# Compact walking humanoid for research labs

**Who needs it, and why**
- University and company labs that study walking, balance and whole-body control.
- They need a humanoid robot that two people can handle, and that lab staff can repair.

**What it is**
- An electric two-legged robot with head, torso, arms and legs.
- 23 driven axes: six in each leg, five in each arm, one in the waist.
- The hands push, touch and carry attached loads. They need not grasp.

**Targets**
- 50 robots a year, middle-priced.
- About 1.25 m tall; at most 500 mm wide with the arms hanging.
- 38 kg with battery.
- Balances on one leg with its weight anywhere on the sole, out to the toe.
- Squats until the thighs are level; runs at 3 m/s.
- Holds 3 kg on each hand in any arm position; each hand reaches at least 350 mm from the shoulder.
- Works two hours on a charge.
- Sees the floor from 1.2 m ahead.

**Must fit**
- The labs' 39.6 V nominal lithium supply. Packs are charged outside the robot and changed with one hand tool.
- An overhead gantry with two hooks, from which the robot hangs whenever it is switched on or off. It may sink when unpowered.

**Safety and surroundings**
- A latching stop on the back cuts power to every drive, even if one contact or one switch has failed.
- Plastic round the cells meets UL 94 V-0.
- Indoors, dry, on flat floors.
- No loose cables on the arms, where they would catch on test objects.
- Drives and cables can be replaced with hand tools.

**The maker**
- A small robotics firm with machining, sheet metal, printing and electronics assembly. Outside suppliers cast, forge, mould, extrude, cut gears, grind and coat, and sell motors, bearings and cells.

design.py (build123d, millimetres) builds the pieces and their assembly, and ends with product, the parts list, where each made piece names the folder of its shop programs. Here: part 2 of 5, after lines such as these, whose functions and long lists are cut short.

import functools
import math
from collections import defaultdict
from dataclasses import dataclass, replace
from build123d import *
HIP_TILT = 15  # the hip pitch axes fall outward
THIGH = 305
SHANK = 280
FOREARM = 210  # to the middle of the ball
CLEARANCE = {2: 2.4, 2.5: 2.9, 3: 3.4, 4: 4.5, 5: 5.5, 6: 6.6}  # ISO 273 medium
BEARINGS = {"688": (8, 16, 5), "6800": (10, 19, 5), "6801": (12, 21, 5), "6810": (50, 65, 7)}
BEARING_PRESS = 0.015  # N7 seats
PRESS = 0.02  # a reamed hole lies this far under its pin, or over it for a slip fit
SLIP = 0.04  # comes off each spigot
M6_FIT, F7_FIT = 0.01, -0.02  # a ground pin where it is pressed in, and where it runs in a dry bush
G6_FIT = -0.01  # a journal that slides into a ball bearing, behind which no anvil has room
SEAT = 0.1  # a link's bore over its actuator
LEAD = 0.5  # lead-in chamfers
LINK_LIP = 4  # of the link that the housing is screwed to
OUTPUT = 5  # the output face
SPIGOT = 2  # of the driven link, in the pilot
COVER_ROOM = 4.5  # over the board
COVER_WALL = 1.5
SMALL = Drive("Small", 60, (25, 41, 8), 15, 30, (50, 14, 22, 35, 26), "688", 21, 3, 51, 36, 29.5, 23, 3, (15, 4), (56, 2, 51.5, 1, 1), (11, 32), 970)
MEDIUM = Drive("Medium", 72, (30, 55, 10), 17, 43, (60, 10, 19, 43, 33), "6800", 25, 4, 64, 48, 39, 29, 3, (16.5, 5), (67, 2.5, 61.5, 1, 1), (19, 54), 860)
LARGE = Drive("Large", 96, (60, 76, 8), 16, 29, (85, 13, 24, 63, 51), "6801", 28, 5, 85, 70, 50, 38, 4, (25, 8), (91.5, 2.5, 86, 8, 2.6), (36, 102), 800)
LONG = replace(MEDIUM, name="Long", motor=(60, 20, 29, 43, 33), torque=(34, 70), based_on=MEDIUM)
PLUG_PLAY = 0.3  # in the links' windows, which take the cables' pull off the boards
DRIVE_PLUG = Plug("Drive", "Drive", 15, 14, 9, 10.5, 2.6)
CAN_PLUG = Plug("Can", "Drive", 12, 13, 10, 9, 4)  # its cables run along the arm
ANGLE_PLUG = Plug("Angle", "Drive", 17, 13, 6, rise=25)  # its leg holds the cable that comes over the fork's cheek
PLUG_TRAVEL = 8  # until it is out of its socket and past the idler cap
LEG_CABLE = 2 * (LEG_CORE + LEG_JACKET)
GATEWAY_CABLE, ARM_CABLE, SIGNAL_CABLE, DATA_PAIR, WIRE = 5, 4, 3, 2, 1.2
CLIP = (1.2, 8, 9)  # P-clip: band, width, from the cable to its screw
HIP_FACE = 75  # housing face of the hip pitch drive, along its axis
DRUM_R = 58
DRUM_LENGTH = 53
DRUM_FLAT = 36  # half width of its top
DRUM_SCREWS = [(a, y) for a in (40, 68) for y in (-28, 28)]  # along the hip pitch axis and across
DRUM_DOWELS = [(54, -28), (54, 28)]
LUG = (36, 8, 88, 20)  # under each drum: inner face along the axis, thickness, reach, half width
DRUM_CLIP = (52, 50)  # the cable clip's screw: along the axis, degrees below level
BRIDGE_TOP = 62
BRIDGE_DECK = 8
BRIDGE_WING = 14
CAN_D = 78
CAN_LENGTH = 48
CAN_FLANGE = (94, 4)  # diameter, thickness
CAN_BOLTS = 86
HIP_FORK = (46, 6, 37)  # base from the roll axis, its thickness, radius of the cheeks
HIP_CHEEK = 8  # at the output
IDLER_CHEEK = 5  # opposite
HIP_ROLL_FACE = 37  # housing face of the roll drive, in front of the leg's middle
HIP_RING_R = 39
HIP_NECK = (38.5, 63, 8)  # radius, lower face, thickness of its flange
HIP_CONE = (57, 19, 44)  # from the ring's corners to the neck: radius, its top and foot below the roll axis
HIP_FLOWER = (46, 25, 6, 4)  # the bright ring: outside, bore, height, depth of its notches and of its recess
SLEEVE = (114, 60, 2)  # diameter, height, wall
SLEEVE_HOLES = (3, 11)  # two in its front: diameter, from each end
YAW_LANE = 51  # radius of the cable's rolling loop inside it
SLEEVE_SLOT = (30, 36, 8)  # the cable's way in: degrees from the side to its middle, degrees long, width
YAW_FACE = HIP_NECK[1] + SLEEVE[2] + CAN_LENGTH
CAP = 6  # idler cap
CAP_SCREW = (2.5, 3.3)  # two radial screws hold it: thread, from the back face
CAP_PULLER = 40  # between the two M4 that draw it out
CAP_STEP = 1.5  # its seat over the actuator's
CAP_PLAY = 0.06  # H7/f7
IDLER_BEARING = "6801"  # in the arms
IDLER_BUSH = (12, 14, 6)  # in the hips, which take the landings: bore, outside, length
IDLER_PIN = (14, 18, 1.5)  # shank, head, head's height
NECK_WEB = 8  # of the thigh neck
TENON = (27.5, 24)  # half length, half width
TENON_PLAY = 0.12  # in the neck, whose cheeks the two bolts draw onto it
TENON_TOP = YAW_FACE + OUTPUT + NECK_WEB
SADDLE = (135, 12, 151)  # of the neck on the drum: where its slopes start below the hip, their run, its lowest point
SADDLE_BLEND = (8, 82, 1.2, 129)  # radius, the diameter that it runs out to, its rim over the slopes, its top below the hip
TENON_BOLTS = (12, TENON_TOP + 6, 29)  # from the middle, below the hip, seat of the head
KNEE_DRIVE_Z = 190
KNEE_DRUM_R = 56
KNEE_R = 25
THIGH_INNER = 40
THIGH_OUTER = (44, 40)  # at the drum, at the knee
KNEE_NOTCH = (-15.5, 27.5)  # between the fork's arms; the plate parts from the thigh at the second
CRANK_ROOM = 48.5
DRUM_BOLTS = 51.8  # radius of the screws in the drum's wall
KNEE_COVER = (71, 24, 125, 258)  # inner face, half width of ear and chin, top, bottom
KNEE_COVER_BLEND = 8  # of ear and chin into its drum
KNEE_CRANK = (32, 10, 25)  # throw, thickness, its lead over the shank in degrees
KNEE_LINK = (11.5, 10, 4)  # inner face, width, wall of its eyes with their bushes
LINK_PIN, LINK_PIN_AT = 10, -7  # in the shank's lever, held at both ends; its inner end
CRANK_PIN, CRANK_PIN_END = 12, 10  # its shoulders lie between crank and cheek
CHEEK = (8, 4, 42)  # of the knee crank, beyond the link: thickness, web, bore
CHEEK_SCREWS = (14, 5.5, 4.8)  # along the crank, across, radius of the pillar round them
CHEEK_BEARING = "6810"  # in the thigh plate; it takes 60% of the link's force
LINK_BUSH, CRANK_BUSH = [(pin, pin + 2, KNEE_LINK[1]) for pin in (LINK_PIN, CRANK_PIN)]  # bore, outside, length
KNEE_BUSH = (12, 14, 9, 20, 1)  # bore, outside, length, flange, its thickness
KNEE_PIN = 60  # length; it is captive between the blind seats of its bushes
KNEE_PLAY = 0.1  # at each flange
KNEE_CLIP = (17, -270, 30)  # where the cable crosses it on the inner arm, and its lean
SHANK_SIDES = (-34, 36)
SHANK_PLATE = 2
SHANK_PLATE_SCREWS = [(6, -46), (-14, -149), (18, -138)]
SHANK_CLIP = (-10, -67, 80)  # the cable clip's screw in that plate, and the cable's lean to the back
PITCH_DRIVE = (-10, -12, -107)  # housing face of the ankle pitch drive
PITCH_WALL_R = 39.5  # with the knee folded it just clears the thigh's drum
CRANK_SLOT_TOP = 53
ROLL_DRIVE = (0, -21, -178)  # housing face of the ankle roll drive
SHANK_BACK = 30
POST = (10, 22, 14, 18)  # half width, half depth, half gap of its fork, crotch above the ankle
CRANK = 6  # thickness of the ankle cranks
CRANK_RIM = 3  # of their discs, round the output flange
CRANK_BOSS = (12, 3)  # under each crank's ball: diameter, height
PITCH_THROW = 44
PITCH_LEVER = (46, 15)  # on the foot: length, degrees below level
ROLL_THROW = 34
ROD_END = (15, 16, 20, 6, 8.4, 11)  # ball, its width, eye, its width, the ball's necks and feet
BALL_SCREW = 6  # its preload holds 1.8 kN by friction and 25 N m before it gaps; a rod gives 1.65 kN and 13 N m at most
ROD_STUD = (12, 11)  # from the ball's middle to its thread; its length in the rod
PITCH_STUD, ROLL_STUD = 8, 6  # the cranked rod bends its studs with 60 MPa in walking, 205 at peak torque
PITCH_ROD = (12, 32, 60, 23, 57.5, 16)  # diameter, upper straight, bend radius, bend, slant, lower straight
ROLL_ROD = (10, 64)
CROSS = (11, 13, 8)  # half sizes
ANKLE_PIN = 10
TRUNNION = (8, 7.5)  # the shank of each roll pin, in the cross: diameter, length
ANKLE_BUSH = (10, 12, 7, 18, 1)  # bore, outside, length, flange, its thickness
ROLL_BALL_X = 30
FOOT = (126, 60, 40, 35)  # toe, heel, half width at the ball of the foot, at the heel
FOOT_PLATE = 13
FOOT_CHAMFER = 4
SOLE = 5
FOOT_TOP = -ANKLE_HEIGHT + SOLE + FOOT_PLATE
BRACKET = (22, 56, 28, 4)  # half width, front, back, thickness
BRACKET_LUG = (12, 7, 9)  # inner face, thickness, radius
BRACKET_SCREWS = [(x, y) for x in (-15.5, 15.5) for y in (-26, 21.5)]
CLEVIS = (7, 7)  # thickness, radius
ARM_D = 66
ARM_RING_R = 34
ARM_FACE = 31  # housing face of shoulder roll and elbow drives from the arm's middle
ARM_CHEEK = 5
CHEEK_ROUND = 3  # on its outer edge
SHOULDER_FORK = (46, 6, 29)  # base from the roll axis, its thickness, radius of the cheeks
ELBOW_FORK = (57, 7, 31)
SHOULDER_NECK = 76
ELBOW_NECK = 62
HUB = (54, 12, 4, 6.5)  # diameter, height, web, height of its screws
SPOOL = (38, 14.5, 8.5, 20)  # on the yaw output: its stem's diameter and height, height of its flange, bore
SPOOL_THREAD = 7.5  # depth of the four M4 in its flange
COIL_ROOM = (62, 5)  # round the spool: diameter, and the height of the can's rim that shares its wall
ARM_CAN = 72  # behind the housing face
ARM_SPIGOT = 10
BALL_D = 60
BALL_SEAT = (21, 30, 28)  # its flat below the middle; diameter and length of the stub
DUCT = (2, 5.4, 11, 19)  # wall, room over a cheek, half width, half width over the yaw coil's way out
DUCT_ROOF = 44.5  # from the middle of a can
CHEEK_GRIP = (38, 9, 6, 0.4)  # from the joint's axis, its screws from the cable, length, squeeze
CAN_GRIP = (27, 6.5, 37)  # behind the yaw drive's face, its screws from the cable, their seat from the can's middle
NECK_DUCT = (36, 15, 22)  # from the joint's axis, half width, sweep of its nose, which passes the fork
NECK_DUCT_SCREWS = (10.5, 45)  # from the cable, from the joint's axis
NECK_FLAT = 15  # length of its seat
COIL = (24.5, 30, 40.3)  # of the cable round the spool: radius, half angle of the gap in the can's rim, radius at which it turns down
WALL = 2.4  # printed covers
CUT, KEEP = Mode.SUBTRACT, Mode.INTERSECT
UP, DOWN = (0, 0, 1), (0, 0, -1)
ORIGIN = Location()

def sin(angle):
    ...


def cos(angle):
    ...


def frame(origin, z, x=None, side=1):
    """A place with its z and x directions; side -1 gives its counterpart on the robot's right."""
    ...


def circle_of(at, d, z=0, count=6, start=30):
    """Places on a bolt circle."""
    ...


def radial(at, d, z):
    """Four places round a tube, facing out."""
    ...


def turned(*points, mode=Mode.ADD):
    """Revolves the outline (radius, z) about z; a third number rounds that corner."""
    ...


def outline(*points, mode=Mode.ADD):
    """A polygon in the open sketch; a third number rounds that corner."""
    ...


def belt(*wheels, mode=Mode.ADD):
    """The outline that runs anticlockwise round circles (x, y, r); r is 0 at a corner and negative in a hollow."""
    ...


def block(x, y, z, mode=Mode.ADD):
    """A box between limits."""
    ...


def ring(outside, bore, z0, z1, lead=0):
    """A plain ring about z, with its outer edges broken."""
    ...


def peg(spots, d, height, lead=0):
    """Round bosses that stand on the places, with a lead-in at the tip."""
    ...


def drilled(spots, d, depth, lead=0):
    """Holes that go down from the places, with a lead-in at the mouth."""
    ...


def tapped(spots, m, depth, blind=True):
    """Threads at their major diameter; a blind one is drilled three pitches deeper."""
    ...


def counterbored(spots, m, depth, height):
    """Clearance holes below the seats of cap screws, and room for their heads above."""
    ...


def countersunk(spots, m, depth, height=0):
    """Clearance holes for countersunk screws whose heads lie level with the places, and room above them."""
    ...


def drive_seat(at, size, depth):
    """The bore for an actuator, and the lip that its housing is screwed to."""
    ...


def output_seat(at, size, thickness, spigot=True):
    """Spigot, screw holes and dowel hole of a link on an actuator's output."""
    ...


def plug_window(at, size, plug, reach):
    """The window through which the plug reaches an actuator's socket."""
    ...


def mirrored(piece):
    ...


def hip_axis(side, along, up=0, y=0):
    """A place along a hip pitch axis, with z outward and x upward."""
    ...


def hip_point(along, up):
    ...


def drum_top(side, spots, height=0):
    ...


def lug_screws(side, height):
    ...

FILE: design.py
def drum_clip_at(side, way=1):
    """On the back of a drum (way 1); the same piece has it on its other flank for the other hip."""
    along, angle = DRUM_CLIP
    foot, out = (hip_axis(side, along, -r * sin(angle), way * r * cos(angle)).position for r in (DRUM_R, DRUM_R + 1))
    down = hip_axis(side, along, -cos(angle), -way * sin(angle)).position - hip_axis(side, along).position
    return Location(Plane(foot, x_dir=down, z_dir=out - foot)) * Pos(-CLIP[2], 0, 0)


def drum_clip_holes():
    return [hip_axis(1, HIP_FACE).inverse() * drum_clip_at(1, way) * Pos(CLIP[2], 0, 0) for way in (1, -1)]


WAIST_AT = frame((0, 0, BRIDGE_TOP + CAN_LENGTH), UP, (0, 1, 0))


def make_pelvis_drum():
    """Holds a hip pitch drive: a flat on top for the bridge, a lug below for the keel."""
    along, thickness, reach, half = LUG
    to_drum = hip_axis(1, HIP_FACE).inverse()
    with BuildPart() as drum:
        with BuildSketch(Plane.XY.offset(-DRUM_LENGTH)):
            belt((0, 0, DRUM_R), (DRUM_R - 5, 5 - DRUM_FLAT, 5), (DRUM_R - 5, DRUM_FLAT - 5, 5))
        extrude(amount=DRUM_LENGTH + LINK_LIP)
        with BuildSketch(Plane.XY.offset(along - HIP_FACE)):
            Circle(DRUM_R)
            with Locations((-reach / 2, 0)):
                RectangleRounded(reach, 2 * half, 8)
            fillet([v for v in vertices() if abs(v.X + math.sqrt(DRUM_R**2 - half**2)) < 0.1], 10)
        extrude(amount=thickness)
        drive_seat(Rot(0, 0, 90), LARGE, 8)
        drilled([Pos(0, 0, -8)], LARGE.d + 10, DRUM_LENGTH)
        tapped([to_drum * spot for spot in drum_top(1, DRUM_SCREWS)], 5, 9.5)
        drilled([to_drum * spot for spot in drum_top(1, DRUM_DOWELS)], 5 + PRESS, 9)
        drilled([to_drum * spot for spot in lug_screws(1, thickness)], CLEARANCE[5], thickness)
        tapped(drum_clip_holes(), 3, 6, blind=False)
    return drum.part


def make_pelvis_bridge():
    """Ties the drums at the top and carries the waist."""
    end, under = HIP_FACE + LINK_LIP, BRIDGE_TOP - BRIDGE_DECK

    def level(up, z):
        return hip_point((up * cos(HIP_TILT) - z) / sin(HIP_TILT), up)

    half = [level(DRUM_R, under), hip_point(end, DRUM_R), hip_point(end, DRUM_R + BRIDGE_WING), level(DRUM_R + BRIDGE_WING, BRIDGE_TOP)]
    with BuildPart() as bridge:
        with BuildSketch(Plane.XZ):
            outline(*half, *[(-x, z) for x, z in reversed(half)])
        extrude(amount=CAN_FLANGE[0] / 2, both=True)
        with BuildSketch():
            belt((0, 0, CAN_FLANGE[0] / 2), (100, -DRUM_FLAT + 2, 0), (100, DRUM_FLAT - 2, 0))
            mirror(about=Plane.YZ)
        extrude(amount=BRIDGE_TOP, mode=KEEP)
        drilled([Pos(0, 0, BRIDGE_TOP)], MEDIUM.d + SEAT, 20, LEAD)
        tapped(circle_of(WAIST_AT, CAN_BOLTS, -CAN_LENGTH), 4, 20, blind=False)
        for side in (1, -1):
            counterbored(drum_top(side, DRUM_SCREWS, 8), 5, 8, 10)
            drilled(drum_top(side, DRUM_DOWELS, BRIDGE_WING), 5 - PRESS, BRIDGE_WING)
    return bridge.part


def make_pelvis_keel():
    """The wedge that ties the drums' lugs."""
    (x0, z0), (x1, z1) = hip_point(LUG[0], -DRUM_R - 1), hip_point(LUG[0], -LUG[2])
    with BuildPart() as keel:
        with BuildSketch(Plane.XZ):
            outline((x0, z0), (-x0, z0), (-x1, z1), (x1, z1))
            with Locations((0, z1 - 2)):
                Circle(5.5, mode=CUT)
        extrude(amount=LUG[3], both=True)
        tapped(lug_screws(1, 0) + lug_screws(-1, 0), 5, 9.5)
    return keel.part


def make_drive_can():
    """Holds a medium drive at hip yaw and waist, and a long one at shoulder pitch."""
    r, flange, top = CAN_D / 2, CAN_FLANGE[0] / 2, CAN_FLANGE[1] - CAN_LENGTH
    with BuildPart() as can:
        turned((0, LINK_LIP), (r - 1, LINK_LIP), (r, LINK_LIP - 1), (r, top), (flange - LEAD, top), (flange, top - LEAD), (flange, -CAN_LENGTH), (0, -CAN_LENGTH))
        drive_seat(ORIGIN, MEDIUM, CAN_LENGTH)
        drilled(circle_of(ORIGIN, CAN_BOLTS, top), CLEARANCE[4], CAN_FLANGE[1])
    return can.part


# ================================================================ Forks and the housings that swing in them
# The joint's axis is y, with the output at -y. A fork's base lies toward -x, a housing's neck toward -z.
def joint_at(face, socket=(1, 0, 0)):
    return frame((0, -face, 0), (0, -1, 0), socket)


def fork_base_at(fork):
    """The drive that a fork is screwed to."""
    return frame((-fork[0] - OUTPUT, 0, 0), (1, 0, 0), UP)


def housing_back(size, face):
    return size.length + COVER_ROOM + COVER_WALL + 0.5 + CAP - face


ARM_BACK = housing_back(SMALL, ARM_FACE) + 1 + IDLER_CHEEK + IDLER_PIN[2]  # outer face of an arm's idler cheek
NECK_SEAT = housing_back(SMALL, ARM_FACE) - CAP  # of the duct on a housing's neck


def cheek_grip_screws(height=0):
    return [frame((-CHEEK_GRIP[0], ARM_BACK + height, side * CHEEK_GRIP[1]), (0, 1, 0)) for side in (1, -1)]


def neck_duct_screws(height=0):
    return [frame((side * NECK_DUCT_SCREWS[0], NECK_SEAT + height, -NECK_DUCT_SCREWS[1]), (0, 1, 0)) for side in (1, -1)]


def fork_body(fork, size, face, cheek, idler=IDLER_CHEEK, rounded=0):
    """Base, two cheeks and the hole of the idler pin."""
    base, thickness, r = fork
    front, back = -face - OUTPUT, housing_back(size, face) + 1
    with BuildSketch(Plane.XZ.offset(cheek - front)) as side:
        belt((0, 0, r), (-base, r, 0), (-base, -r, 0))
    body = extrude(side.sketch, front - cheek - back - idler, mode=Mode.PRIVATE).solid()
    add(body.fillet(rounded, body.faces().sort_by(Axis.Y)[0].edges().sort_by(Axis.X)[1:]) if rounded else body)
    with BuildSketch() as plan:
        outline((-base, front - cheek, 5), (r + 1, front - cheek), (r + 1, front), (thickness - base, front), (thickness - base, back), (r + 1, back), (r + 1, back + idler), (-base, back + idler, 5))
    extrude(plan.sketch, r + 1, both=True, mode=KEEP)
    drilled([frame((0, back + IDLER_CHEEK, 0), (0, 1, 0))], IDLER_PIN[0], IDLER_CHEEK, 0.3)


def arm_fork_body(fork):
    """The cable bends over the joint's axis on the idler cheek, so the pin's head is sunk in it."""
    _, head, height = IDLER_PIN
    fork_body(fork, SMALL, ARM_FACE, ARM_CHEEK, IDLER_CHEEK + height, CHEEK_ROUND)
    drilled([frame((0, ARM_BACK, 0), (0, 1, 0))], head + 0.4, height)
    tapped(cheek_grip_screws(), 3, IDLER_CHEEK + height, blind=False)


def make_hip_fork():
    outside, _, _, recess = HIP_FLOWER
    at, top = joint_at(HIP_ROLL_FACE), OUTPUT + HIP_CHEEK
    with BuildPart() as fork:
        fork_body(HIP_FORK, LONG, HIP_ROLL_FACE, HIP_CHEEK)
        output_seat(fork_base_at(HIP_FORK), LARGE, HIP_FORK[1])
        drilled([at * Pos(0, 0, top)], outside + 0.4, recess)
        drilled([at * Pos(0, 0, top)], MEDIUM.pilot, HIP_CHEEK)
        drilled(circle_of(at, MEDIUM.bolts, top), CLEARANCE[4], HIP_CHEEK)
        drilled([at * Pos(MEDIUM.bolts / 2, 0, top)], MEDIUM.dowel - PRESS, HIP_CHEEK)
    return fork.part


def make_hip_ring():
    """The bright notched ring: its spigot centres the fork on the roll drive's output."""
    outside, bore, height, notch = HIP_FLOWER
    r, pilot, tip = outside / 2, (MEDIUM.pilot - SLIP) / 2, notch - HIP_CHEEK - SPIGOT
    with BuildPart() as flower:
        turned((bore / 2, height), (r - LEAD, height), (r, height - LEAD), (r, 0), (pilot, 0), (pilot, tip + LEAD), (pilot - LEAD, tip), (bore / 2, tip))
        with BuildSketch(Plane.XY.offset(height)):
            with PolarLocations(MEDIUM.bolts / 2 + 3, 6, 30):
                SlotCenterToCenter(6, 7.6)
        extrude(amount=-notch, mode=CUT)
        drilled(circle_of(ORIGIN, MEDIUM.bolts, height), CLEARANCE[4], height)
    return flower.part


def make_shoulder_fork():
    with BuildPart() as fork:
        arm_fork_body(SHOULDER_FORK)
        output_seat(fork_base_at(SHOULDER_FORK), MEDIUM, SHOULDER_FORK[1])
        output_seat(joint_at(ARM_FACE), SMALL, ARM_CHEEK, spigot=False)
    return fork.part


ELBOW_SPIGOT_AT = frame((-ELBOW_FORK[0], 0, 0), (-1, 0, 0), (0, 0, 1))


def elbow_fork_blank():
    """A spigot for the arm's can, and a flare from the can's width to the fork's."""
    spigot, end = SMALL.d / 2, -ELBOW_FORK[0] - ELBOW_FORK[2] - 1
    with BuildPart() as blank:
        turned(
            (0, -2), (spigot - 6, -2), (spigot - 6, ARM_SPIGOT), (spigot - LEAD, ARM_SPIGOT), (spigot, ARM_SPIGOT - LEAD), (spigot, 0),
            (ARM_D / 2 + 2, 0), (45, -8, 12), (53, -36), (53, end), (0, end),
        )
    return ELBOW_SPIGOT_AT * blank.part


@functools.cache
def make_elbow_fork():
    blank = elbow_fork_blank()
    with BuildPart() as fork:
        arm_fork_body(ELBOW_FORK)
        peg([ELBOW_SPIGOT_AT], SMALL.d + 1, ARM_SPIGOT)
        add(blank, mode=KEEP)
        tapped(radial(ELBOW_SPIGOT_AT, SMALL.d + 1, ARM_SPIGOT / 2), 3, 8, blind=False)
        output_seat(joint_at(ARM_FACE), SMALL, ARM_CHEEK, spigot=False)
    return fork.part


def idler_screws(at, d):
    """Two places on the upper half of an idler cap's rim, facing out."""
    return [at * Rot(0, 0, angle) * Pos(d / 2, 0, -CAP_SCREW[1]) * Rot(0, 90, 0) for angle in (-45, 45)]


def idler_at(size, face):
    return frame((0, housing_back(size, face), 0), (0, 1, 0))


def housing_ring(size, face, r, flats, socket=(1, 0, 0)):
    """Mills a turned blank to the ring round its drive, with the seat of the idler cap."""
    front, back = -face - LINK_LIP, housing_back(size, face)
    with BuildSketch(Plane.XZ) as side:
        belt((0, 0, r), (-r, -flats - 6, 0), (r, -flats - 6, 0))
        outline((-60, -flats - 6), (-60, -100), (60, -100), (60, -flats - 6))
    extrude(side.sketch, 60, both=True, mode=KEEP)
    block((-60, 60), (-60, front), (-flats, 60), CUT)
    block((-60, 60), (back, 60), (-flats, 60), CUT)
    drive_seat(joint_at(face, socket), size, back + face)
    drilled([idler_at(size, face)], size.d + CAP_STEP, CAP, 0.3)
    countersunk(idler_screws(idler_at(size, face), 2 * r - 0.3), CAP_SCREW[0], 4, 1)


def hip_housing_blank():
    (r, bottom, thickness), (corner, top, foot) = HIP_NECK, HIP_CONE
    flange, bore = CAN_FLANGE[0] / 2, (MEDIUM.d + SEAT) / 2
    with BuildPart() as blank:
        turned(
            (0, HIP_RING_R + 1), (corner, HIP_RING_R + 1), (corner, -top), (r, -foot), (r, thickness - bottom), (flange - LEAD, thickness - bottom),
            (flange, thickness - bottom - LEAD), (flange, -bottom), (bore + LEAD, -bottom), (bore, LEAD - bottom), (bore, 13.5 - bottom),
            (28, 13.5 - bottom), (28, -41), (0, -41),
        )
    return blank.part


YAW_AT = frame((0, 0, -YAW_FACE), DOWN, (0, 1, 0))


def make_hip_housing():
    """Holds the roll drive; the yaw can hangs from its flange."""
    blank = hip_housing_blank()
    with BuildPart() as housing:
        add(blank)
        housing_ring(LONG, HIP_ROLL_FACE, HIP_RING_R, HIP_CONE[2])
        for side in (1, -1):
            plug_window(joint_at(HIP_ROLL_FACE, (side, 0, 0)), LONG, DRIVE_PLUG, 10)
        plug_window(YAW_AT, MEDIUM, DRIVE_PLUG, 16)
        cables_at = MEDIUM.d / 2 - 1 + DRIVE_PLUG.cable - LEG_CABLE / 2 - 1
        block((-50, 50), (cables_at, 50), (MEDIUM.length - DRIVE_PLUG.sunk - PLUG_PLAY - YAW_FACE, HIP_NECK[2] - HIP_NECK[1]), CUT)  # for the plug's cables
        tapped(circle_of(YAW_AT, CAN_BOLTS, HIP_NECK[1] - YAW_FACE), 4, HIP_NECK[2], blind=False)
    return housing.part


SPOOL_SEAT = SHOULDER_NECK - SPOOL[1]  # the underside of its flange, below the roll axis
SHOULDER_SKIRT = SHOULDER_NECK - COIL_ROOM[1]


def arm_housing_blank(*neck):
    """neck: the outline of its end, from the outside to the bore."""
    with BuildPart() as blank:
        turned((0, ARM_RING_R + 1), (49, ARM_RING_R + 1), (49, -12), (ARM_D / 2, -45, 25), *neck, (neck[-1][0], -35), (0, -35))
    return blank.part


def shoulder_housing_blank():
    """It takes the spool's flange, and its skirt covers the cable's coil."""
    r, room, bore, top = ARM_D / 2, COIL_ROOM[0] / 2, HUB[0] / 2, SPOOL[2] - SPOOL_SEAT
    skirt = [(r, LEAD - SHOULDER_SKIRT), (r - LEAD, -SHOULDER_SKIRT), (room + LEAD, -SHOULDER_SKIRT), (room, LEAD - SHOULDER_SKIRT), (room, -SPOOL_SEAT)]
    return arm_housing_blank(*skirt, (bore + LEAD, -SPOOL_SEAT), (bore, LEAD - SPOOL_SEAT), (bore, top), (bore - 2, top))


def elbow_housing_blank():
    """With a spigot for the forearm's can."""
    r, spigot, end = ARM_D / 2, SMALL.d / 2, -ELBOW_NECK - ARM_SPIGOT
    return arm_housing_blank((r, LEAD - ELBOW_NECK), (r - LEAD, -ELBOW_NECK), (spigot, -ELBOW_NECK), (spigot, end + LEAD), (spigot - LEAD, end), (spigot - 5, end))


def plug_pocket(end):
    """The drive's socket looks into the neck: a pocket for its plug, and the seat of the duct that covers it."""
    with BuildSketch(Plane.XZ.offset(ARM_FACE - SMALL.length + PLUG_PLAY)) as pocket:
        with Locations((0, -end / 2)):
            RectangleRounded(ANGLE_PLUG.width + 2 * PLUG_PLAY, end, 3.2)
    extrude(pocket.sketch, -20, mode=CUT)
    block((-30, 30), (NECK_SEAT, 50), (0.5 - NECK_DUCT[0], -NECK_DUCT[0] - NECK_FLAT - 0.5), CUT)
    tapped(neck_duct_screws(), 3, 10, blind=False)


def spool_screws(at, d):
    return radial(at, d, SPOOL[2] / 2 - SPOOL_SEAT)


def make_shoulder_housing():
    blank = shoulder_housing_blank()
    with BuildPart() as housing:
        add(blank)
        housing_ring(SMALL, ARM_FACE, ARM_RING_R, 50, DOWN)
        plug_pocket(SHOULDER_NECK)  # right through the skirt, so that the loom is laid in from outside
        countersunk(spool_screws(ORIGIN, ARM_D - 0.6), 4, 7, 1)
    return housing.part


def make_elbow_housing():
    blank = elbow_housing_blank()
    with BuildPart() as housing:
        add(blank)
        housing_ring(SMALL, ARM_FACE, ARM_RING_R, 50, DOWN)
        plug_pocket(SMALL.d / 2 + ANGLE_PLUG.length + PLUG_TRAVEL + 2)
        tapped(radial(ORIGIN, SMALL.d + 1, -ELBOW_NECK - ARM_SPIGOT / 2), 3, 8, blind=False)
        for side in (1, -1):
            with BuildSketch(Plane.YZ.offset(side * (ARM_RING_R - 1.5))):  # two grooves and a shallow panel on each flank
                with Locations((2, -16), (-4, -24)):
                    SlotOverall(18, 3.4)
                with Locations((-4, -1)):
                    RectangleRounded(44, 15, 3)
            extrude(amount=side * 3, mode=CUT)
    return housing.part


def make_idler_cap(size):
    """Slides into the back of a housing; it carries the hip's bush or the arm's ball bearing."""
    d, (_, outside, width) = size.d + CAP_STEP - CAP_PLAY, BEARINGS[IDLER_BEARING]
    with BuildPart() as cap:
        ring(d, 0, -CAP, 0, LEAD)
        if size is MEDIUM:
            drilled([ORIGIN], IDLER_BUSH[1], CAP, 0.3)
        else:
            drilled([ORIGIN], outside - 2.5, CAP)
            drilled([ORIGIN], outside - BEARING_PRESS, width, 0.3)
        tapped(idler_screws(ORIGIN, d), CAP_SCREW[0], 7)
        tapped(circle_of(ORIGIN, CAP_PULLER, 0, 2, 90), 4, CAP, blind=False)
    return cap.part


def make_idler_pin(fit):
    """Pressed into the fork's cheek, it slides into the idler bearing or bush; the thread in its head takes a puller."""
    (shank, head, height), (bore, _, width) = IDLER_PIN, BEARINGS[IDLER_BEARING]
    r, journal, shoulder = shank / 2 + 0.02, (bore + fit) / 2, -IDLER_CHEEK - 1
    with BuildPart() as pin:
        turned(
            (0, height), (head / 2 - LEAD, height), (head / 2, height - LEAD), (head / 2, 0), (r, 0), (r, shoulder + 0.3), (r - 0.3, shoulder),
            (journal, shoulder), (journal, shoulder - width + LEAD), (journal - LEAD, shoulder - width), (0, shoulder - width),
        )
        tapped([Pos(0, 0, height)], 5, 6)
    return pin.part


# ================================================================ Thigh
def sleeve_holes():
    return [frame((0, -SLEEVE[0] / 2, -down), (0, -1, 0)) for down in (SLEEVE_HOLES[1], SLEEVE[1] - SLEEVE_HOLES[1])]

def make_yaw_sleeve():
    """The wide skirt round the yaw can, under which the leg's cable winds."""
    d, height, wall = SLEEVE
    r, bore, (middle, length, width) = d / 2, MEDIUM.d / 2 + 0.2, SLEEVE_SLOT
    with BuildPart() as sleeve:
        turned((bore, 0), (r - 1, 0), (r, -1), (r, LEAD - height), (r - LEAD, -height), (r - wall, -height), (r - wall, -wall), (bore, -wall))
        drilled(circle_of(ORIGIN, CAN_BOLTS, 0, 6, 0), CLEARANCE[4], wall)
        drilled(sleeve_holes(), SLEEVE_HOLES[0], wall + 1)
        with BuildSketch():  # a slot for a left and one for a right leg; the loom goes through the bore and sideways into it
            for angle in (middle, 180 - middle):
                SlotArc(Edge.make_circle(YAW_LANE - 0.1, start_angle=angle - length / 2, end_angle=angle + length / 2), width)
                with PolarLocations((bore + YAW_LANE) / 2, 1, angle):
                    Rectangle(YAW_LANE - bore + 2, width)
        extrude(amount=-wall, mode=CUT)
    return sleeve.part


def tenon_bolts(y):
    return [frame((side * TENON_BOLTS[0], y, -TENON_BOLTS[1]), (0, 1, 0)) for side in (1, -1)]


def thigh_neck_blank():
    """With stock for the blend, and a foot to hold it by."""
    r, foot, top, step = CAN_D / 2, SADDLE_BLEND[1] / 2, -YAW_FACE - OUTPUT, -SADDLE_BLEND[3]
    with BuildPart() as blank:
        turned((0, top), (r - LEAD, top), (r, top - LEAD), (r, step + foot - r), (foot, step), (foot, -SADDLE[2] - 10), (0, -SADDLE[2] - 10))
        peg([Pos(0, 0, top)], MEDIUM.pilot - SLIP, SPIGOT, LEAD)
    return blank.part


def saddle_height(y, over=0):
    """Of a plane that lies so far over the saddle's slope."""
    return TENON[1] - SADDLE[0] - abs(y) + over / cos(45)


def make_thigh_neck():
    """Screwed to the yaw output; it straddles the thigh's tenon and blends into its drum."""
    half, top, (start, run, bottom), (blend, foot, rim, _) = TENON[1] + TENON_PLAY / 2, -YAW_FACE - OUTPUT, SADDLE, SADDLE_BLEND
    with BuildPart() as flank:
        with BuildSketch(Plane.YZ):
            outline((-60, saddle_height(0, rim) + 60), (60, saddle_height(60, rim)), (-60, saddle_height(60, rim)))
        extrude(amount=60, both=True)
        peg([Pos(0, 0, -bottom - 10)], CAN_D, 120)
        fillet(flank.edges().filter_by(GeomType.ELLIPSE), blend)
        block((-60, 60), (half, 60), (-bottom, -TENON_TOP), KEEP)
        Cylinder(foot / 2, 400, mode=KEEP)
    with BuildPart() as neck:
        turned((0, top), (CAN_D / 2 - LEAD, top), (CAN_D / 2, top - LEAD), (CAN_D / 2, -TENON_TOP), (0, -TENON_TOP))
        peg([Pos(0, 0, top)], MEDIUM.pilot - SLIP, SPIGOT, LEAD)
        add(flank.part)
        mirror(flank.part, Plane.XZ)
        with BuildSketch(Plane.YZ):
            outline((-half, -start), (-half - run, -start - run), (half + run, -start - run), (half, -start))
            with Locations((0, -KNEE_DRIVE_Z)):
                Circle(KNEE_DRUM_R + 0.3)
        extrude(amount=CAN_D, both=True, mode=CUT)
        output_seat(YAW_AT, MEDIUM, NECK_WEB, spigot=False)
        counterbored(tenon_bolts(TENON_BOLTS[2]), 5, 6, 12)
        tapped(tenon_bolts(-TENON[1]), 5, 8.5)
    return neck.part


KNEE_DRIVE = (0, -KNEE_DRIVE_Z)
KNEE_HOLLOW = (22, 25 - THIGH, -8)  # behind the knee, for the calf
CHEEK_AT = OUTPUT + KNEE_CRANK[1] + KNEE_LINK[1] + 1  # its inner face, from the knee drive's
CHEEK_SEAT = CHEEK_AT + CHEEK[0] + 1  # of its bearing
THIGH_LEAN = math.degrees(math.asin((KNEE_DRUM_R - KNEE_R) / (THIGH - KNEE_DRIVE_Z)))  # of its front


def knee_drive_at(side=1):
    return frame((-LINK_LIP, 0, -KNEE_DRIVE_Z), (1, 0, 0), UP, side)


def drum_point(angle, down=0):
    """On the screws' circle, or so far on from there along the thigh's front."""
    return DRUM_BOLTS * cos(angle) + down * sin(THIGH_LEAN), DRUM_BOLTS * sin(angle) - KNEE_DRIVE_Z - down * cos(THIGH_LEAN)


def plate_screws(x, side=1):
    spots = [drum_point(a) for a in (-10, 45, 135, 180)] + [drum_point(180 + THIGH_LEAN, down) for down in (25, 66)]
    return [frame((x, y, z), (1, 0, 0), side=side) for y, z in spots]


def plate_dowels(x, side=1):
    return [frame((x, y, z), (1, 0, 0), side=side) for y, z in (drum_point(18), drum_point(180 + THIGH_LEAN, 46))]


def knee_cover_screws(x, side=1):
    return [frame((x, *drum_point(a)), (-1, 0, 0), side=side) for a in (15, 165, 270)]


def knee_clip_at(side=1):
    y, z, lean = KNEE_CLIP
    return frame((-THIGH_INNER, y, z), (-1, 0, 0), (0, -cos(lean), sin(lean)), side)


def thigh_outline():
    belt((*KNEE_DRIVE, KNEE_DRUM_R), (0, -THIGH, KNEE_R), KNEE_HOLLOW)


def knee_bush_at(x, way, side=1):
    return frame((x, 0, -THIGH), (way, 0, 0), side=side)


def knee_bush_seat(x, way):
    _, outside, length, _, flange = KNEE_BUSH
    drilled([knee_bush_at(x, way)], outside, length + LEAD, flange)


@functools.cache
def make_left_thigh():
    """The drum for the knee drive, the room for crank and link, and the inner arm of the knee."""
    inner, parting = KNEE_NOTCH
    length, half = TENON
    with BuildPart() as thigh:
        with BuildSketch(Plane.YZ.offset(-THIGH_INNER)):
            thigh_outline()
        extrude(amount=THIGH_INNER + parting)
        with BuildSketch(Plane.YZ.offset(-length)) as tenon:
            with Locations(KNEE_DRIVE):
                Circle(KNEE_DRUM_R)
            outline((-half, -TENON_TOP, 2), (-half, -KNEE_DRIVE_Z), (half, -KNEE_DRIVE_Z), (half, -TENON_TOP, 2))
            fillet([v for v in tenon.vertices() if abs(abs(v.X) - half) < 0.1 and v.Y < -TENON_TOP - 10], 7.5)
            with Locations((0, -KNEE_DRIVE_Z - 20)):
                Rectangle(120, 100, mode=CUT)
        extrude(amount=length + parting)
        with BuildSketch(Plane.YZ):  # crank room, open to the back and the knee
            belt((*KNEE_DRIVE, CRANK_ROOM), (0, -THIGH, KNEE_R - 8))
            outline((20, -210), (70, -210), (70, -340), (-60, -340), (-60, 26 - THIGH), (0, 26 - THIGH))
        extrude(amount=parting, mode=CUT)
        with BuildSketch(Plane.YZ):  # the notch for the shank's tongue
            outline((-60, 26 - THIGH), (-20, 26 - THIGH), (-29, -246, 7.5), (0, -250), (60, -238), (60, -340), (-60, -340))
        extrude(amount=inner, mode=CUT)
        with BuildSketch(Plane.YZ.offset(inner)):
            belt((-16, -258, 7.5), (-10, -279, 7.5), (1, -277, 7.5), (12, -257, 7.5))
        extrude(amount=-THIGH_INNER - inner + 4, mode=CUT)
        drive_seat(knee_drive_at(), LARGE, THIGH_INNER - LINK_LIP)
        knee_bush_seat(inner, 1)
        tapped(plate_screws(parting), 3, 9)
        drilled(plate_dowels(parting), 3 - PRESS, 5)
        tapped(knee_cover_screws(-THIGH_INNER), 3, 10)
        tapped([knee_clip_at() * Pos(CLIP[2], 0, 0)], 3, 6, blind=False)
        drilled(tenon_bolts(half + 5), 5.1, 2 * half + 10)
    return thigh.part


@functools.cache
def make_left_thigh_plate():
    """Closes the thigh, carries the crank's outer bearing and is the outer arm of the knee."""
    parting, top, bottom = KNEE_NOTCH[1], KNEE_DRUM_R - KNEE_DRIVE_Z, -THIGH - KNEE_R
    _, outside, width = BEARINGS[CHEEK_BEARING]
    floor, boss = knee_drive_at() * Pos(0, 0, CHEEK_SEAT + width + 0.5) * Rot(180, 0, 0), width + 0.8
    with BuildPart() as plate:
        with BuildSketch(Plane.YZ.offset(parting)):
            thigh_outline()
        extrude(amount=THIGH_OUTER[0] - parting)
        with BuildSketch(Plane.XZ):
            outline((THIGH_OUTER[0], top), (THIGH_OUTER[1], bottom), (50, bottom), (50, top))
        extrude(amount=60, both=True, mode=CUT)
        with BuildSketch(Plane.YZ.offset(parting)):
            belt((*KNEE_DRIVE, 46), (-12, -279, 8), (2, -277, 8))
        extrude(amount=floor.position.X - parting, mode=CUT)
        peg([floor], outside + 6, boss)
        drilled([floor * Pos(0, 0, boss)], outside - 3, boss)
        drilled([floor * Pos(0, 0, boss)], outside - PRESS, boss - 0.5, 0.3)
        knee_bush_seat(parting, -1)
        counterbored(plate_screws(parting + 9), 3, 9, 9)
        drilled([spot * Rot(180, 0, 0) for spot in plate_dowels(parting)], 3 + PRESS, 6)
    return plate.part


@functools.cache
def make_left_knee_cover():
    """Over the back of the knee drive; its ear hides the plug."""
    face, half, top, bottom = KNEE_COVER
    with BuildPart() as cover:
        with BuildSketch(Plane.YZ.offset(-face)) as side:
            with Locations(KNEE_DRIVE):
                Circle(KNEE_DRUM_R)
            outline((-half, -top, 4), (-half, -bottom, 4), (half, -bottom, 4), (half, -top, 4))
            fillet([v for v in side.vertices() if abs(v.X) < half + 1 and math.dist((v.X, v.Y), KNEE_DRIVE) < KNEE_DRUM_R + 0.1], KNEE_COVER_BLEND)
        extrude(amount=face - THIGH_INNER)
        with BuildSketch(Plane.XZ):  # the chin slopes
            outline((-face, -KNEE_DRIVE_Z - KNEE_DRUM_R - 0.5), (-face, -bottom - 1), (-THIGH_INNER, -bottom - 1), (-THIGH_INNER, -bottom + 0.5))
        extrude(amount=half + 1, both=True, mode=CUT)
        with BuildSketch(Plane.YZ.offset(WALL - face)):
            with Locations(KNEE_DRIVE):
                Circle(CRANK_ROOM)
            outline((WALL - half, -top - WALL, 2), (WALL - half, -KNEE_DRIVE_Z), (half - WALL, -KNEE_DRIVE_Z), (half - WALL, -top - WALL, 2))
        extrude(amount=face, mode=CUT)
        block((WALL - face, -THIGH_INNER), (0, half + 12), (-top - WALL, -top - 14), CUT)  # open to the rim, it slides over the cables
        countersunk(knee_cover_screws(-face), 3, face - THIGH_INNER)
    return cover.part


def make_right_thigh():
    return mirrored(make_left_thigh())


def make_right_thigh_plate():
    return mirrored(make_left_thigh_plate())


def make_right_knee_cover():
    return mirrored(make_left_knee_cover())


def cheek_screws(at, z):
    return [at * Pos(CHEEK_SCREWS[0], side * CHEEK_SCREWS[1], z) for side in (1, -1)]


def make_knee_crank():
    throw, thickness, _ = KNEE_CRANK
    top = OUTPUT + thickness
    with BuildPart() as crank:
        with BuildSketch(Plane.XY.offset(OUTPUT)):
            belt((0, 0, LARGE.flange / 2 - 2), (-throw, 0, CRANK_PIN))
        extrude(amount=thickness)
        output_seat(ORIGIN, LARGE, thickness)
        drilled([Pos(-3, 0, top)], 22, thickness + SPIGOT)
        drilled([Pos(-throw, 0, top)], CRANK_PIN_END - PRESS, thickness, 0.3)
        tapped(cheek_screws(ORIGIN, top), 5, thickness + SPIGOT, blind=False)
    return crank.part


def knee_cheek_blank():
    (bore, _, width), r = BEARINGS[CHEEK_BEARING], (BEARINGS[CHEEK_BEARING][0] + G6_FIT) / 2
    foot, face, end, reach = OUTPUT + KNEE_CRANK[1], CHEEK_AT + CHEEK[0], CHEEK_SEAT + width, KNEE_CRANK[0] + CRANK_PIN_END
    with BuildPart() as blank:
        turned(
            (0, foot), (reach, foot), (reach, face), (bore / 2 + 1.5, face), (bore / 2 + 1.5, CHEEK_SEAT), (r, CHEEK_SEAT), (r, end - LEAD), (r - LEAD, end),
            (CHEEK[2] / 2, end), (CHEEK[2] / 2, CHEEK_AT + CHEEK[1]), (0, CHEEK_AT + CHEEK[1]),
        )
    return blank.part


def make_knee_cheek():
    """The crank's second web: it holds the far end of the crank pin and runs in the thigh plate's bearing. Its pillar stands clear of the link."""
    (along, across, r), (throw, thickness, _), blank = CHEEK_SCREWS, KNEE_CRANK, knee_cheek_blank()
    foot, nose = OUTPUT + thickness, (LARGE.bolts / 2, 0, r)
    with BuildPart() as cheek:
        with BuildSketch(Plane.XY.offset(CHEEK_AT)):
            hub = (0, 0, BEARINGS[CHEEK_BEARING][0] / 2 + 2)
            belt(hub, nose, hub, (-throw, 0, CRANK_PIN_END - 1))
        extrude(amount=20)
        with BuildSketch(Plane.XY.offset(foot)):
            belt((along, -across, r), nose, (along, across, r))
        extrude(amount=CHEEK_AT - foot)
        add(blank, mode=KEEP)
        drilled([Pos(-throw, 0, CHEEK_AT) * Rot(180, 0, 0)], CRANK_PIN_END + PRESS, CHEEK[0], 0.3)
        drilled([Pos(LARGE.bolts / 2, 0, foot) * Rot(180, 0, 0)], LARGE.dowel + PRESS, 6)
        drilled(cheek_screws(ORIGIN, CHEEK_AT + CHEEK[1]), CLEARANCE[5], CHEEK_AT + CHEEK[1] - foot)
    return cheek.part


def make_knee_link():
    """Bowed to pass the knee pin."""
    _, width, wall = KNEE_LINK
    length = THIGH - KNEE_DRIVE_Z
    with BuildPart() as link:
        with BuildSketch():
            belt((0, 0, LINK_PIN / 2 + wall), (45, -61, -60), (length, 0, CRANK_PIN / 2 + wall), (45, -49, 60))
        extrude(amount=width / 2, both=True)
        for x, bush in ((0, LINK_BUSH), (length, CRANK_BUSH)):
            drilled([Pos(x, 0, width / 2)], bush[1], width, 0.3)
    return link.part


# ================================================================ Shank, ankle and foot
KNEE_LEVER = (KNEE_CRANK[0] * sin(KNEE_CRANK[2]), -KNEE_CRANK[0] * cos(KNEE_CRANK[2]))
TONGUE = (KNEE_NOTCH[0] + KNEE_BUSH[4] + KNEE_PLAY, KNEE_NOTCH[1] - KNEE_BUSH[4] - KNEE_PLAY)
PINS = {  # their steps
    "Knee pin": [(KNEE_BUSH[0] + fit, length) for fit, length in ((F7_FIT, 10), (M6_FIT, KNEE_PIN - 20), (F7_FIT, 10))],
    "Link pin": [(LINK_PIN + M6_FIT, KNEE_LINK[0] - 0.5 - LINK_PIN_AT), (LINK_PIN + F7_FIT, 15)],
    "Crank pin": [(CRANK_PIN_END + M6_FIT, KNEE_CRANK[1] - 0.5), (CRANK_PIN + F7_FIT, KNEE_LINK[1] + 1), (CRANK_PIN_END + M6_FIT, CHEEK[0] - 0.5)],
    "Ankle trunnion": [(TRUNNION[0] + M6_FIT, TRUNNION[1]), (ANKLE_PIN + F7_FIT, POST[1] - CROSS[1])],
}
ANKLE_PIN_HOLE = ANKLE_PIN + F7_FIT - 0.03  # bored, for the pin passes its bushes on the way in
FOOT_LEVER = (-PITCH_LEVER[0] * cos(PITCH_LEVER[1]), -PITCH_LEVER[0] * sin(PITCH_LEVER[1]))


def pitch_drive_at(side=1):
    return frame(PITCH_DRIVE, (-1, 0, 0), UP, side)


def roll_drive_at(side=1):
    return frame(ROLL_DRIVE, (0, -1, 0), UP, side)


ROLL_BUSHES = [frame((0, way * POST[2], -SHANK), (0, -way, 0)) for way in (1, -1)]
PITCH_BUSHES = [frame((way * BRACKET_LUG[0], 0, 0), (-way, 0, 0)) for way in (1, -1)]


def ankle_bush_seats(spots, depth):
    """Each is chamfered for the bend under the flange of its ISO 3547 bush."""
    _, outside, _, _, wall = ANKLE_BUSH
    drilled(spots, outside, depth, wall)


@functools.cache
def make_left_shank():
    """The knee's tongue and lever, a bore for each ankle drive, and the post with the ankle's fork."""
    (inner, outer), (_, py, pz), (_, face, rz) = SHANK_SIDES, PITCH_DRIVE, ROLL_DRIVE
    post, depth, gap, crotch = POST
    drum, front, r = (py, pz, PITCH_WALL_R), face - LINK_LIP, -inner
    calf = math.degrees(math.asin(PITCH_WALL_R / math.hypot(py, pz)) - math.atan2(-py, -pz))  # lean of the back, which folds on the thigh
    hollow = (50 * sin(calf) + 7.5 * cos(calf), 7.5 * sin(calf) - 50 * cos(calf), -7.5)
    with BuildPart() as shank:
        with BuildSketch(Plane.YZ.offset(inner)):
            belt(
                (0, 0, KNEE_R), drum, (py - PITCH_WALL_R + 4, -118, 4), drum, (front - 7.5, -151, -7.5), (front, -212, 0), (-depth, -240, 0), (-depth, -SHANK - post, 0),
                (depth, -SHANK - post, 0), (depth, -240, 0), (SHANK_BACK - 20, -205, 20), (SHANK_BACK - 20, -150, 20), drum, (-30 * sin(calf), 30 * cos(calf), 0),
            )
            Circle(KNEE_R + 1, mode=CUT)
            outline((-40, -15), (2, -15), (2, -24), (17, -42), (40, 40), (-40, 40), mode=CUT)
        extrude(amount=outer - inner)
        with BuildSketch(Plane.YZ.offset(TONGUE[0])):
            belt((0, 0, KNEE_R), drum, hollow, (*KNEE_LEVER, LINK_PIN / 2 + KNEE_LINK[2] + 0.5))
        extrude(amount=TONGUE[1] - TONGUE[0])
        with BuildSketch(Plane.XZ):
            belt((outer, 30, 0), (inner, 30, 0), (0, rz, r), (-post - 30, -240, -30), (0, -SHANK, post), (post + 30, -240, -30), (outer - r, rz, r))
        extrude(amount=60, both=True, mode=KEEP)
        with BuildSketch(Plane.YZ):  # the ankle's fork, and a window in the post
            outline((-gap, -SHANK - 20), (gap, -SHANK - 20), (gap, crotch - SHANK, 5.5), (-gap, crotch - SHANK, 5.5))
            with Locations((0, -240)):
                RectangleRounded(26, 28, 6)
        extrude(amount=30, both=True, mode=CUT)
        with BuildSketch(Plane.XZ.offset(-3)):  # slot for the knee link
            with Locations((KNEE_LINK[0] + KNEE_LINK[1] / 2, -5)):
                SlotOverall(90, KNEE_LINK[1] + 1, rotation=90)
        extrude(amount=-30, mode=CUT)
        with BuildSketch(Plane.YZ.offset(inner)):  # room for the pitch crank, open to the front
            with Locations((py, pz)):
                Circle(PITCH_WALL_R - 2)
            outline((-60, -CRANK_SLOT_TOP), (-60, -160), (front - 0.5, -160), (front - 0.5, pz), (4, pz), (4, -CRANK_SLOT_TOP, 7.5))
        extrude(amount=PITCH_DRIVE[0] - LINK_LIP - inner, mode=CUT)
        with BuildSketch(Plane.YZ.offset(inner)):  # pocket under the plate
            belt((-18, -35, 7.5), (-22, -52, 7.5), (-6.5, -52, 7.5), (-7.5, -35, 7.5))
        extrude(amount=outer - inner - 3, mode=CUT)
        drive_seat(pitch_drive_at(), MEDIUM, outer - PITCH_DRIVE[0])
        drive_seat(roll_drive_at(), SMALL, SHANK_BACK - face)
        drilled([frame((outer, 0, 0), (1, 0, 0))], KNEE_BUSH[0] - PRESS, 60)
        drilled([frame((outer, *KNEE_LEVER), (1, 0, 0))], LINK_PIN - PRESS, 60)
        ankle_bush_seats(ROLL_BUSHES, depth - gap)
        tapped([frame((inner, y, z), (-1, 0, 0)) for y, z in SHANK_PLATE_SCREWS], 3, 7)
    return shank.part


def make_right_shank():
    return mirrored(make_left_shank())


def make_shank_plate():
    """Closes the crank's room on the inner side."""
    _, py, pz = PITCH_DRIVE
    with BuildPart() as plate:
        with BuildSketch():
            belt((-25, -31, 4), (-30, -58, 3), (-30, -104, 3), (-21, -151, 4), (25, -151, 4), (py, pz, PITCH_WALL_R), (4, -31, 4))
            with Locations(*SHANK_PLATE_SCREWS, SHANK_CLIP[:2]):
                Circle(CLEARANCE[3] / 2, mode=CUT)
        extrude(amount=SHANK_PLATE)
    return plate.part


def make_ankle_crank(size, throw):
    """Its ball lies opposite the dowel."""
    top, (boss, height) = OUTPUT + CRANK, CRANK_BOSS
    with BuildPart() as crank:
        with BuildSketch(Plane.XY.offset(OUTPUT)):
            belt((0, 0, size.flange / 2 + CRANK_RIM), (-throw, 0, 7))
        extrude(amount=CRANK)
        peg([Pos(-throw, 0, top)], boss, height)
        output_seat(ORIGIN, size, CRANK)
        tapped([Pos(-throw, 0, top + height)], BALL_SCREW, CRANK + height, blind=False)
    return crank.part


def make_pitch_crank():
    return make_ankle_crank(MEDIUM, PITCH_THROW)


def make_roll_crank():
    return make_ankle_crank(SMALL, ROLL_THROW)


def pitch_rod_end():
    """The cranked rod's lower end, seen from its upper one."""
    _, upper, radius, bend, slant, lower = PITCH_ROD
    return Vector(2 * radius * (1 - cos(bend)) + slant * sin(bend), 0, -upper - 2 * radius * sin(bend) - slant * cos(bend) - lower)


def make_pitch_rod():
    """Cranked from the inner side of the shank to the middle of the instep."""
    d, upper, radius, bend, _, lower = PITCH_ROD
    end, corner = pitch_rod_end(), radius * math.tan(math.radians(bend / 2))
    with BuildPart() as rod:
        with BuildLine():
            FilletPolyline((0, 0, 0), (0, 0, -upper - corner), end + (0, 0, lower + corner), end, radius=radius)
        with BuildSketch():
            Circle(d / 2)
        sweep()
        tapped([ORIGIN, frame(tuple(end), DOWN)], PITCH_STUD, ROD_STUD[1] + 2)
    return rod.part


def make_roll_rod():
    d, length = ROLL_ROD
    with BuildPart() as rod:
        ring(d, 0, -length, 0, 0.3)
        tapped([ORIGIN, frame((0, 0, -length), DOWN)], ROLL_STUD, ROD_STUD[1] + 2)
    return rod.part


def make_ankle_cross():
    x, y, z = CROSS
    with BuildPart() as cross:
        with BuildSketch():
            RectangleRounded(2 * x - SEAT, 2 * y - SEAT, 3)
        extrude(amount=z, both=True)
        drilled([frame((x, 0, 0), (1, 0, 0))], ANKLE_PIN_HOLE, 2 * x)
        drilled([frame((0, y, 0), (0, 1, 0))], TRUNNION[0] - PRESS, 2 * y)
    return cross.part


def make_ankle_pin():
    """The pitch axis: pressed through the cross, with the roll rod's ball screwed on its outer end."""
    r, tip, head = (ANKLE_PIN + F7_FIT) / 2, ROLL_BALL_X - ROD_END[1] / 2, -BRACKET_LUG[0] - BRACKET_LUG[1] - 0.5
    with BuildPart() as pin:
        turned((0, tip), (r - 0.3, tip), (r, tip - 0.3), (r, head), (6.5, head), (6.5, head - 2), (5.5, head - 3), (0, head - 3))
        tapped([Pos(0, 0, tip)], BALL_SCREW, 10.5)
    return pin.part


def make_foot_bracket():
    """Two lugs for the ankle pin, and a clevis in front for the pitch rod."""
    (half, front, back, thickness), (inner, lug, r), (cheek, eye) = BRACKET, BRACKET_LUG, CLEVIS
    top, (y, z), ball = FOOT_TOP + thickness, FOOT_LEVER, ROD_END[1] / 2
    with BuildPart() as bracket:
        with BuildSketch(Plane.XY.offset(FOOT_TOP)):
            outline((-ball - cheek - 1, -front, 3), (ball + cheek + 1, -front, 3), (half, -34, 8), (half, back, 5), (-half, back, 5), (-half, -34, 8))
        extrude(amount=thickness)
        for x in (inner, -inner - lug):
            with BuildSketch(Plane.YZ.offset(x)):
                belt((0, 0, r), (-r, top, 0), (r, top, 0))
            extrude(amount=lug)
        for x in (ball, -ball - cheek):
            with BuildSketch(Plane.YZ.offset(x)):
                belt((y, z, eye), (y - eye, top, 0), (y + eye, top, 0))
            extrude(amount=cheek)
        ankle_bush_seats(PITCH_BUSHES, lug)
        drilled([frame((ball + cheek, y, z), (1, 0, 0))], CLEARANCE[BALL_SCREW], cheek)
        tapped([frame((-ball, y, z), (1, 0, 0))], BALL_SCREW, cheek, blind=False)
        countersunk([Pos(x, y, top) for x, y in BRACKET_SCREWS], 4, thickness)
    return bracket.part


def foot_outline():
    toe, heel, wide, narrow = FOOT
    right = [(wide - 19, 18 - toe, 18), (wide - 30, 46 - toe, 30), (narrow + 99, -25, -100), (narrow - 20, heel - 20, 20)]
    belt(*right, *[(-x, y, r) for x, y, r in reversed(right)])


def make_foot():
    with BuildPart() as foot:
        with BuildSketch(Plane.XY.offset(FOOT_TOP)):
            foot_outline()
        extrude(amount=-FOOT_PLATE)
        chamfer(foot.edges().group_by(Axis.Z)[-1], FOOT_CHAMFER)
        with BuildSketch(Plane.XY.offset(FOOT_TOP - FOOT_PLATE)):  # pockets above the sole
            with Locations((-16, -78), (16, -78)):
                RectangleRounded(27, 76, 12)
            with Locations((0, -2)):
                RectangleRounded(52, 32, 8)
            with Locations((0, 41)):
                RectangleRounded(48, 22, 10)
        extrude(amount=FOOT_PLATE - 3, mode=CUT)
        tapped([Pos(x, y, FOOT_TOP) for x, y in BRACKET_SCREWS], 4, FOOT_PLATE, blind=False)
    return foot.part


def make_sole():
    with BuildPart() as sole:
        with BuildSketch():
            foot_outline()
        extrude(amount=SOLE)
    return sole.part


# ================================================================ Arm
def make_arm_hub():
    """Screwed to the forearm's output, then held in the wrist by four radial screws."""
    d, height, web, screws = HUB
    with BuildPart() as hub:
        ring(d - SLIP, 0, OUTPUT, OUTPUT + height, LEAD)
        drilled([Pos(0, 0, OUTPUT + height)], d - 14, height - web)
        output_seat(ORIGIN, SMALL, web)
        drilled([Pos(0, 0, OUTPUT + web)], 16, web + SPIGOT)
        tapped(radial(ORIGIN, d + 1, OUTPUT + screws), 4, 9, blind=False)
    return hub.part


def make_arm_spool():
    """Screwed to the yaw output, then held in the shoulder housing by four radial screws. The cable's coil lies round its stem."""
    (stem, height, flange, bore), d = SPOOL, HUB[0]
    under, top = OUTPUT + height, OUTPUT + height + flange
    with BuildPart() as spool:
        ring(stem, 0, OUTPUT, under)
        ring(d - SLIP, 0, under, top, LEAD)
        output_seat(ORIGIN, SMALL, height + flange)
        drilled([Pos(0, 0, top)], bore, top)
        drilled([Pos(SMALL.bolts / 2, 0, top)], SMALL.dowel + 0.5, top - OUTPUT - 6)  # for the dowel's punch
        block((stem / 2 + 3, d), (-d, d), (under, top), CUT)  # the cable comes down past this flat
        tapped(radial(ORIGIN, d + 1, under + flange / 2), 4, SPOOL_THREAD + 0.5)
    return spool.part


def arm_can_screws(at):
    return radial(at, ARM_D - 0.4, ARM_SPIGOT / 2 - ARM_CAN)


def can_grip_screws(at, out):
    return [at * frame((out, side * CAN_GRIP[1], -CAN_GRIP[0]), (1, 0, 0)) for side in (1, -1)]


def arm_tube(top):
    """The tube of upper arm and forearm, round a small drive."""
    ring(ARM_D, 0, -ARM_CAN, top, LEAD)
    drive_seat(ORIGIN, SMALL, ARM_CAN)
    plug_window(ORIGIN, SMALL, CAN_PLUG, 10)
    countersunk(arm_can_screws(ORIGIN), 3, 4, 1)


def make_arm_can():
    with BuildPart() as can:
        arm_tube(LINK_LIP)
    return can.part


def make_upper_arm_can():
    """Its rim goes round the coil's last turn, and has a gap where the cable leaves."""
    room, rim = COIL_ROOM
    with BuildPart() as can:
        arm_tube(LINK_LIP + rim)
        with BuildSketch(Plane.XY.offset(LINK_LIP)):
            Circle(room / 2)
            outline((0, 0), *[(ARM_D * cos(COIL[1]), side * ARM_D * sin(COIL[1])) for side in (-1, 1)])
            fillet([v for v in vertices() if v.X < ARM_D / 2], 1.2)
        extrude(amount=rim, mode=CUT)
        tapped(can_grip_screws(ORIGIN, ARM_D / 2), 3, 5, blind=False)
    return can.part


WRIST = FOREARM - ELBOW_NECK - OUTPUT - ARM_CAN  # from the forearm's output to the ball's middle


def make_wrist():
    r, bore, (flat, stub, length) = ARM_D / 2, HUB[0] / 2, BALL_SEAT
    seat = WRIST - flat
    with BuildPart() as wrist:
        turned(
            (bore, LEAD), (bore + LEAD, 0), (r - LEAD, 0), (r, LEAD), (r, 10, 8), (26, 25, 30), (22.5, seat),
            (stub / 2, seat), (stub / 2, seat + length - 1), (stub / 2 - 1, seat + length), (11, seat + length), (11, seat - 4),
            (19, seat - 4), (bore - 2, HUB[1]), (bore, HUB[1]),
        )
        countersunk(radial(ORIGIN, ARM_D - 0.6, HUB[3]), 4, 7, 1)
    return wrist.part


def make_hand():
    """A ribbed rubber ball, bonded on the wrist's stub."""
    r, (flat, stub, length) = BALL_D / 2, BALL_SEAT
    with BuildPart() as hand:
        with BuildSketch(Plane.XZ):
            Circle(r)
            with Locations(*[((r + 0.7) * cos(a), (r + 0.7) * sin(a)) for a in range(-30, 81, 10)]):
                Circle(1.3, mode=CUT)
            outline((0, length - flat + 0.5), (stub / 2 + 0.05, length - flat + 0.5), (stub / 2 + 0.05, -flat), (r + 1, -flat), (r + 1, r + 1), (0, r + 1), mode=KEEP)
        revolve(axis=Axis.Z)
    return hand.part


# ================================================================ Covers of the arm's cable
# Each is drawn in the frame of the fork or housing that it is screwed to, and fits the left arm and the right.
CHEEK_ROOF = ARM_BACK + DUCT[1] + DUCT[0]
YAW_FACE_X = -ELBOW_FORK[0] - ARM_CAN  # the yaw drive's face, seen from the elbow fork


def both_sides(*half):
    """An outline that is mirrored about the sketch's x axis."""
    outline(*half, *[(x, -y, *r) for x, y, *r in reversed(half)])


def cheek_roof():
    """A roof over the cable where it bends, and a grip with a bell mouth that presses it on the cheek."""
    (grip, _, length, squeeze), r = CHEEK_GRIP, ARM_CABLE / 2
    with BuildSketch(Plane.XZ.offset(-ARM_BACK)) as plan:
        belt((0, 0, ARM_RING_R), (-grip - 4, 14, 4), (-grip - 4, -14, 4))
    extrude(plan.sketch, ARM_BACK - CHEEK_ROOF)
    with BuildSketch(Plane.XZ.offset(-ARM_BACK)) as room:
        both_sides((-grip - 10, r), (7 - grip, r, 10), (-20, 13), (-20, 40), (40, 40))
    extrude(room.sketch, -DUCT[1], mode=CUT)
    block((-grip - length / 2, length / 2 - grip), (ARM_BACK + ARM_CABLE - squeeze, CHEEK_ROOF), (-r, r))
    counterbored(cheek_grip_screws(4), 3, 4, 5)


def make_shoulder_fork_cover():
    with BuildPart() as cover:
        cheek_roof()
    return cover.part


def upper_arm_duct(inset, *half):
    """The body of the duct along the upper arm, or the room in it; half: its outline as it lies on the arm."""
    low, high, end = DUCT_ROOF - inset, CHEEK_ROOF - inset, -CHEEK_GRIP[0] - 7
    with BuildPart() as duct:
        with BuildSketch(Plane.XZ):
            both_sides(*half)
        extrude(amount=-high)
        with BuildSketch():
            outline((end, ARM_BACK), (end, high), (-52, high, 10), (-72, low, 10), (-150, low), (-150, 26), (-ELBOW_FORK[0] - 3, 26))
        extrude(amount=DUCT[3], both=True, mode=KEEP)
    return duct.part
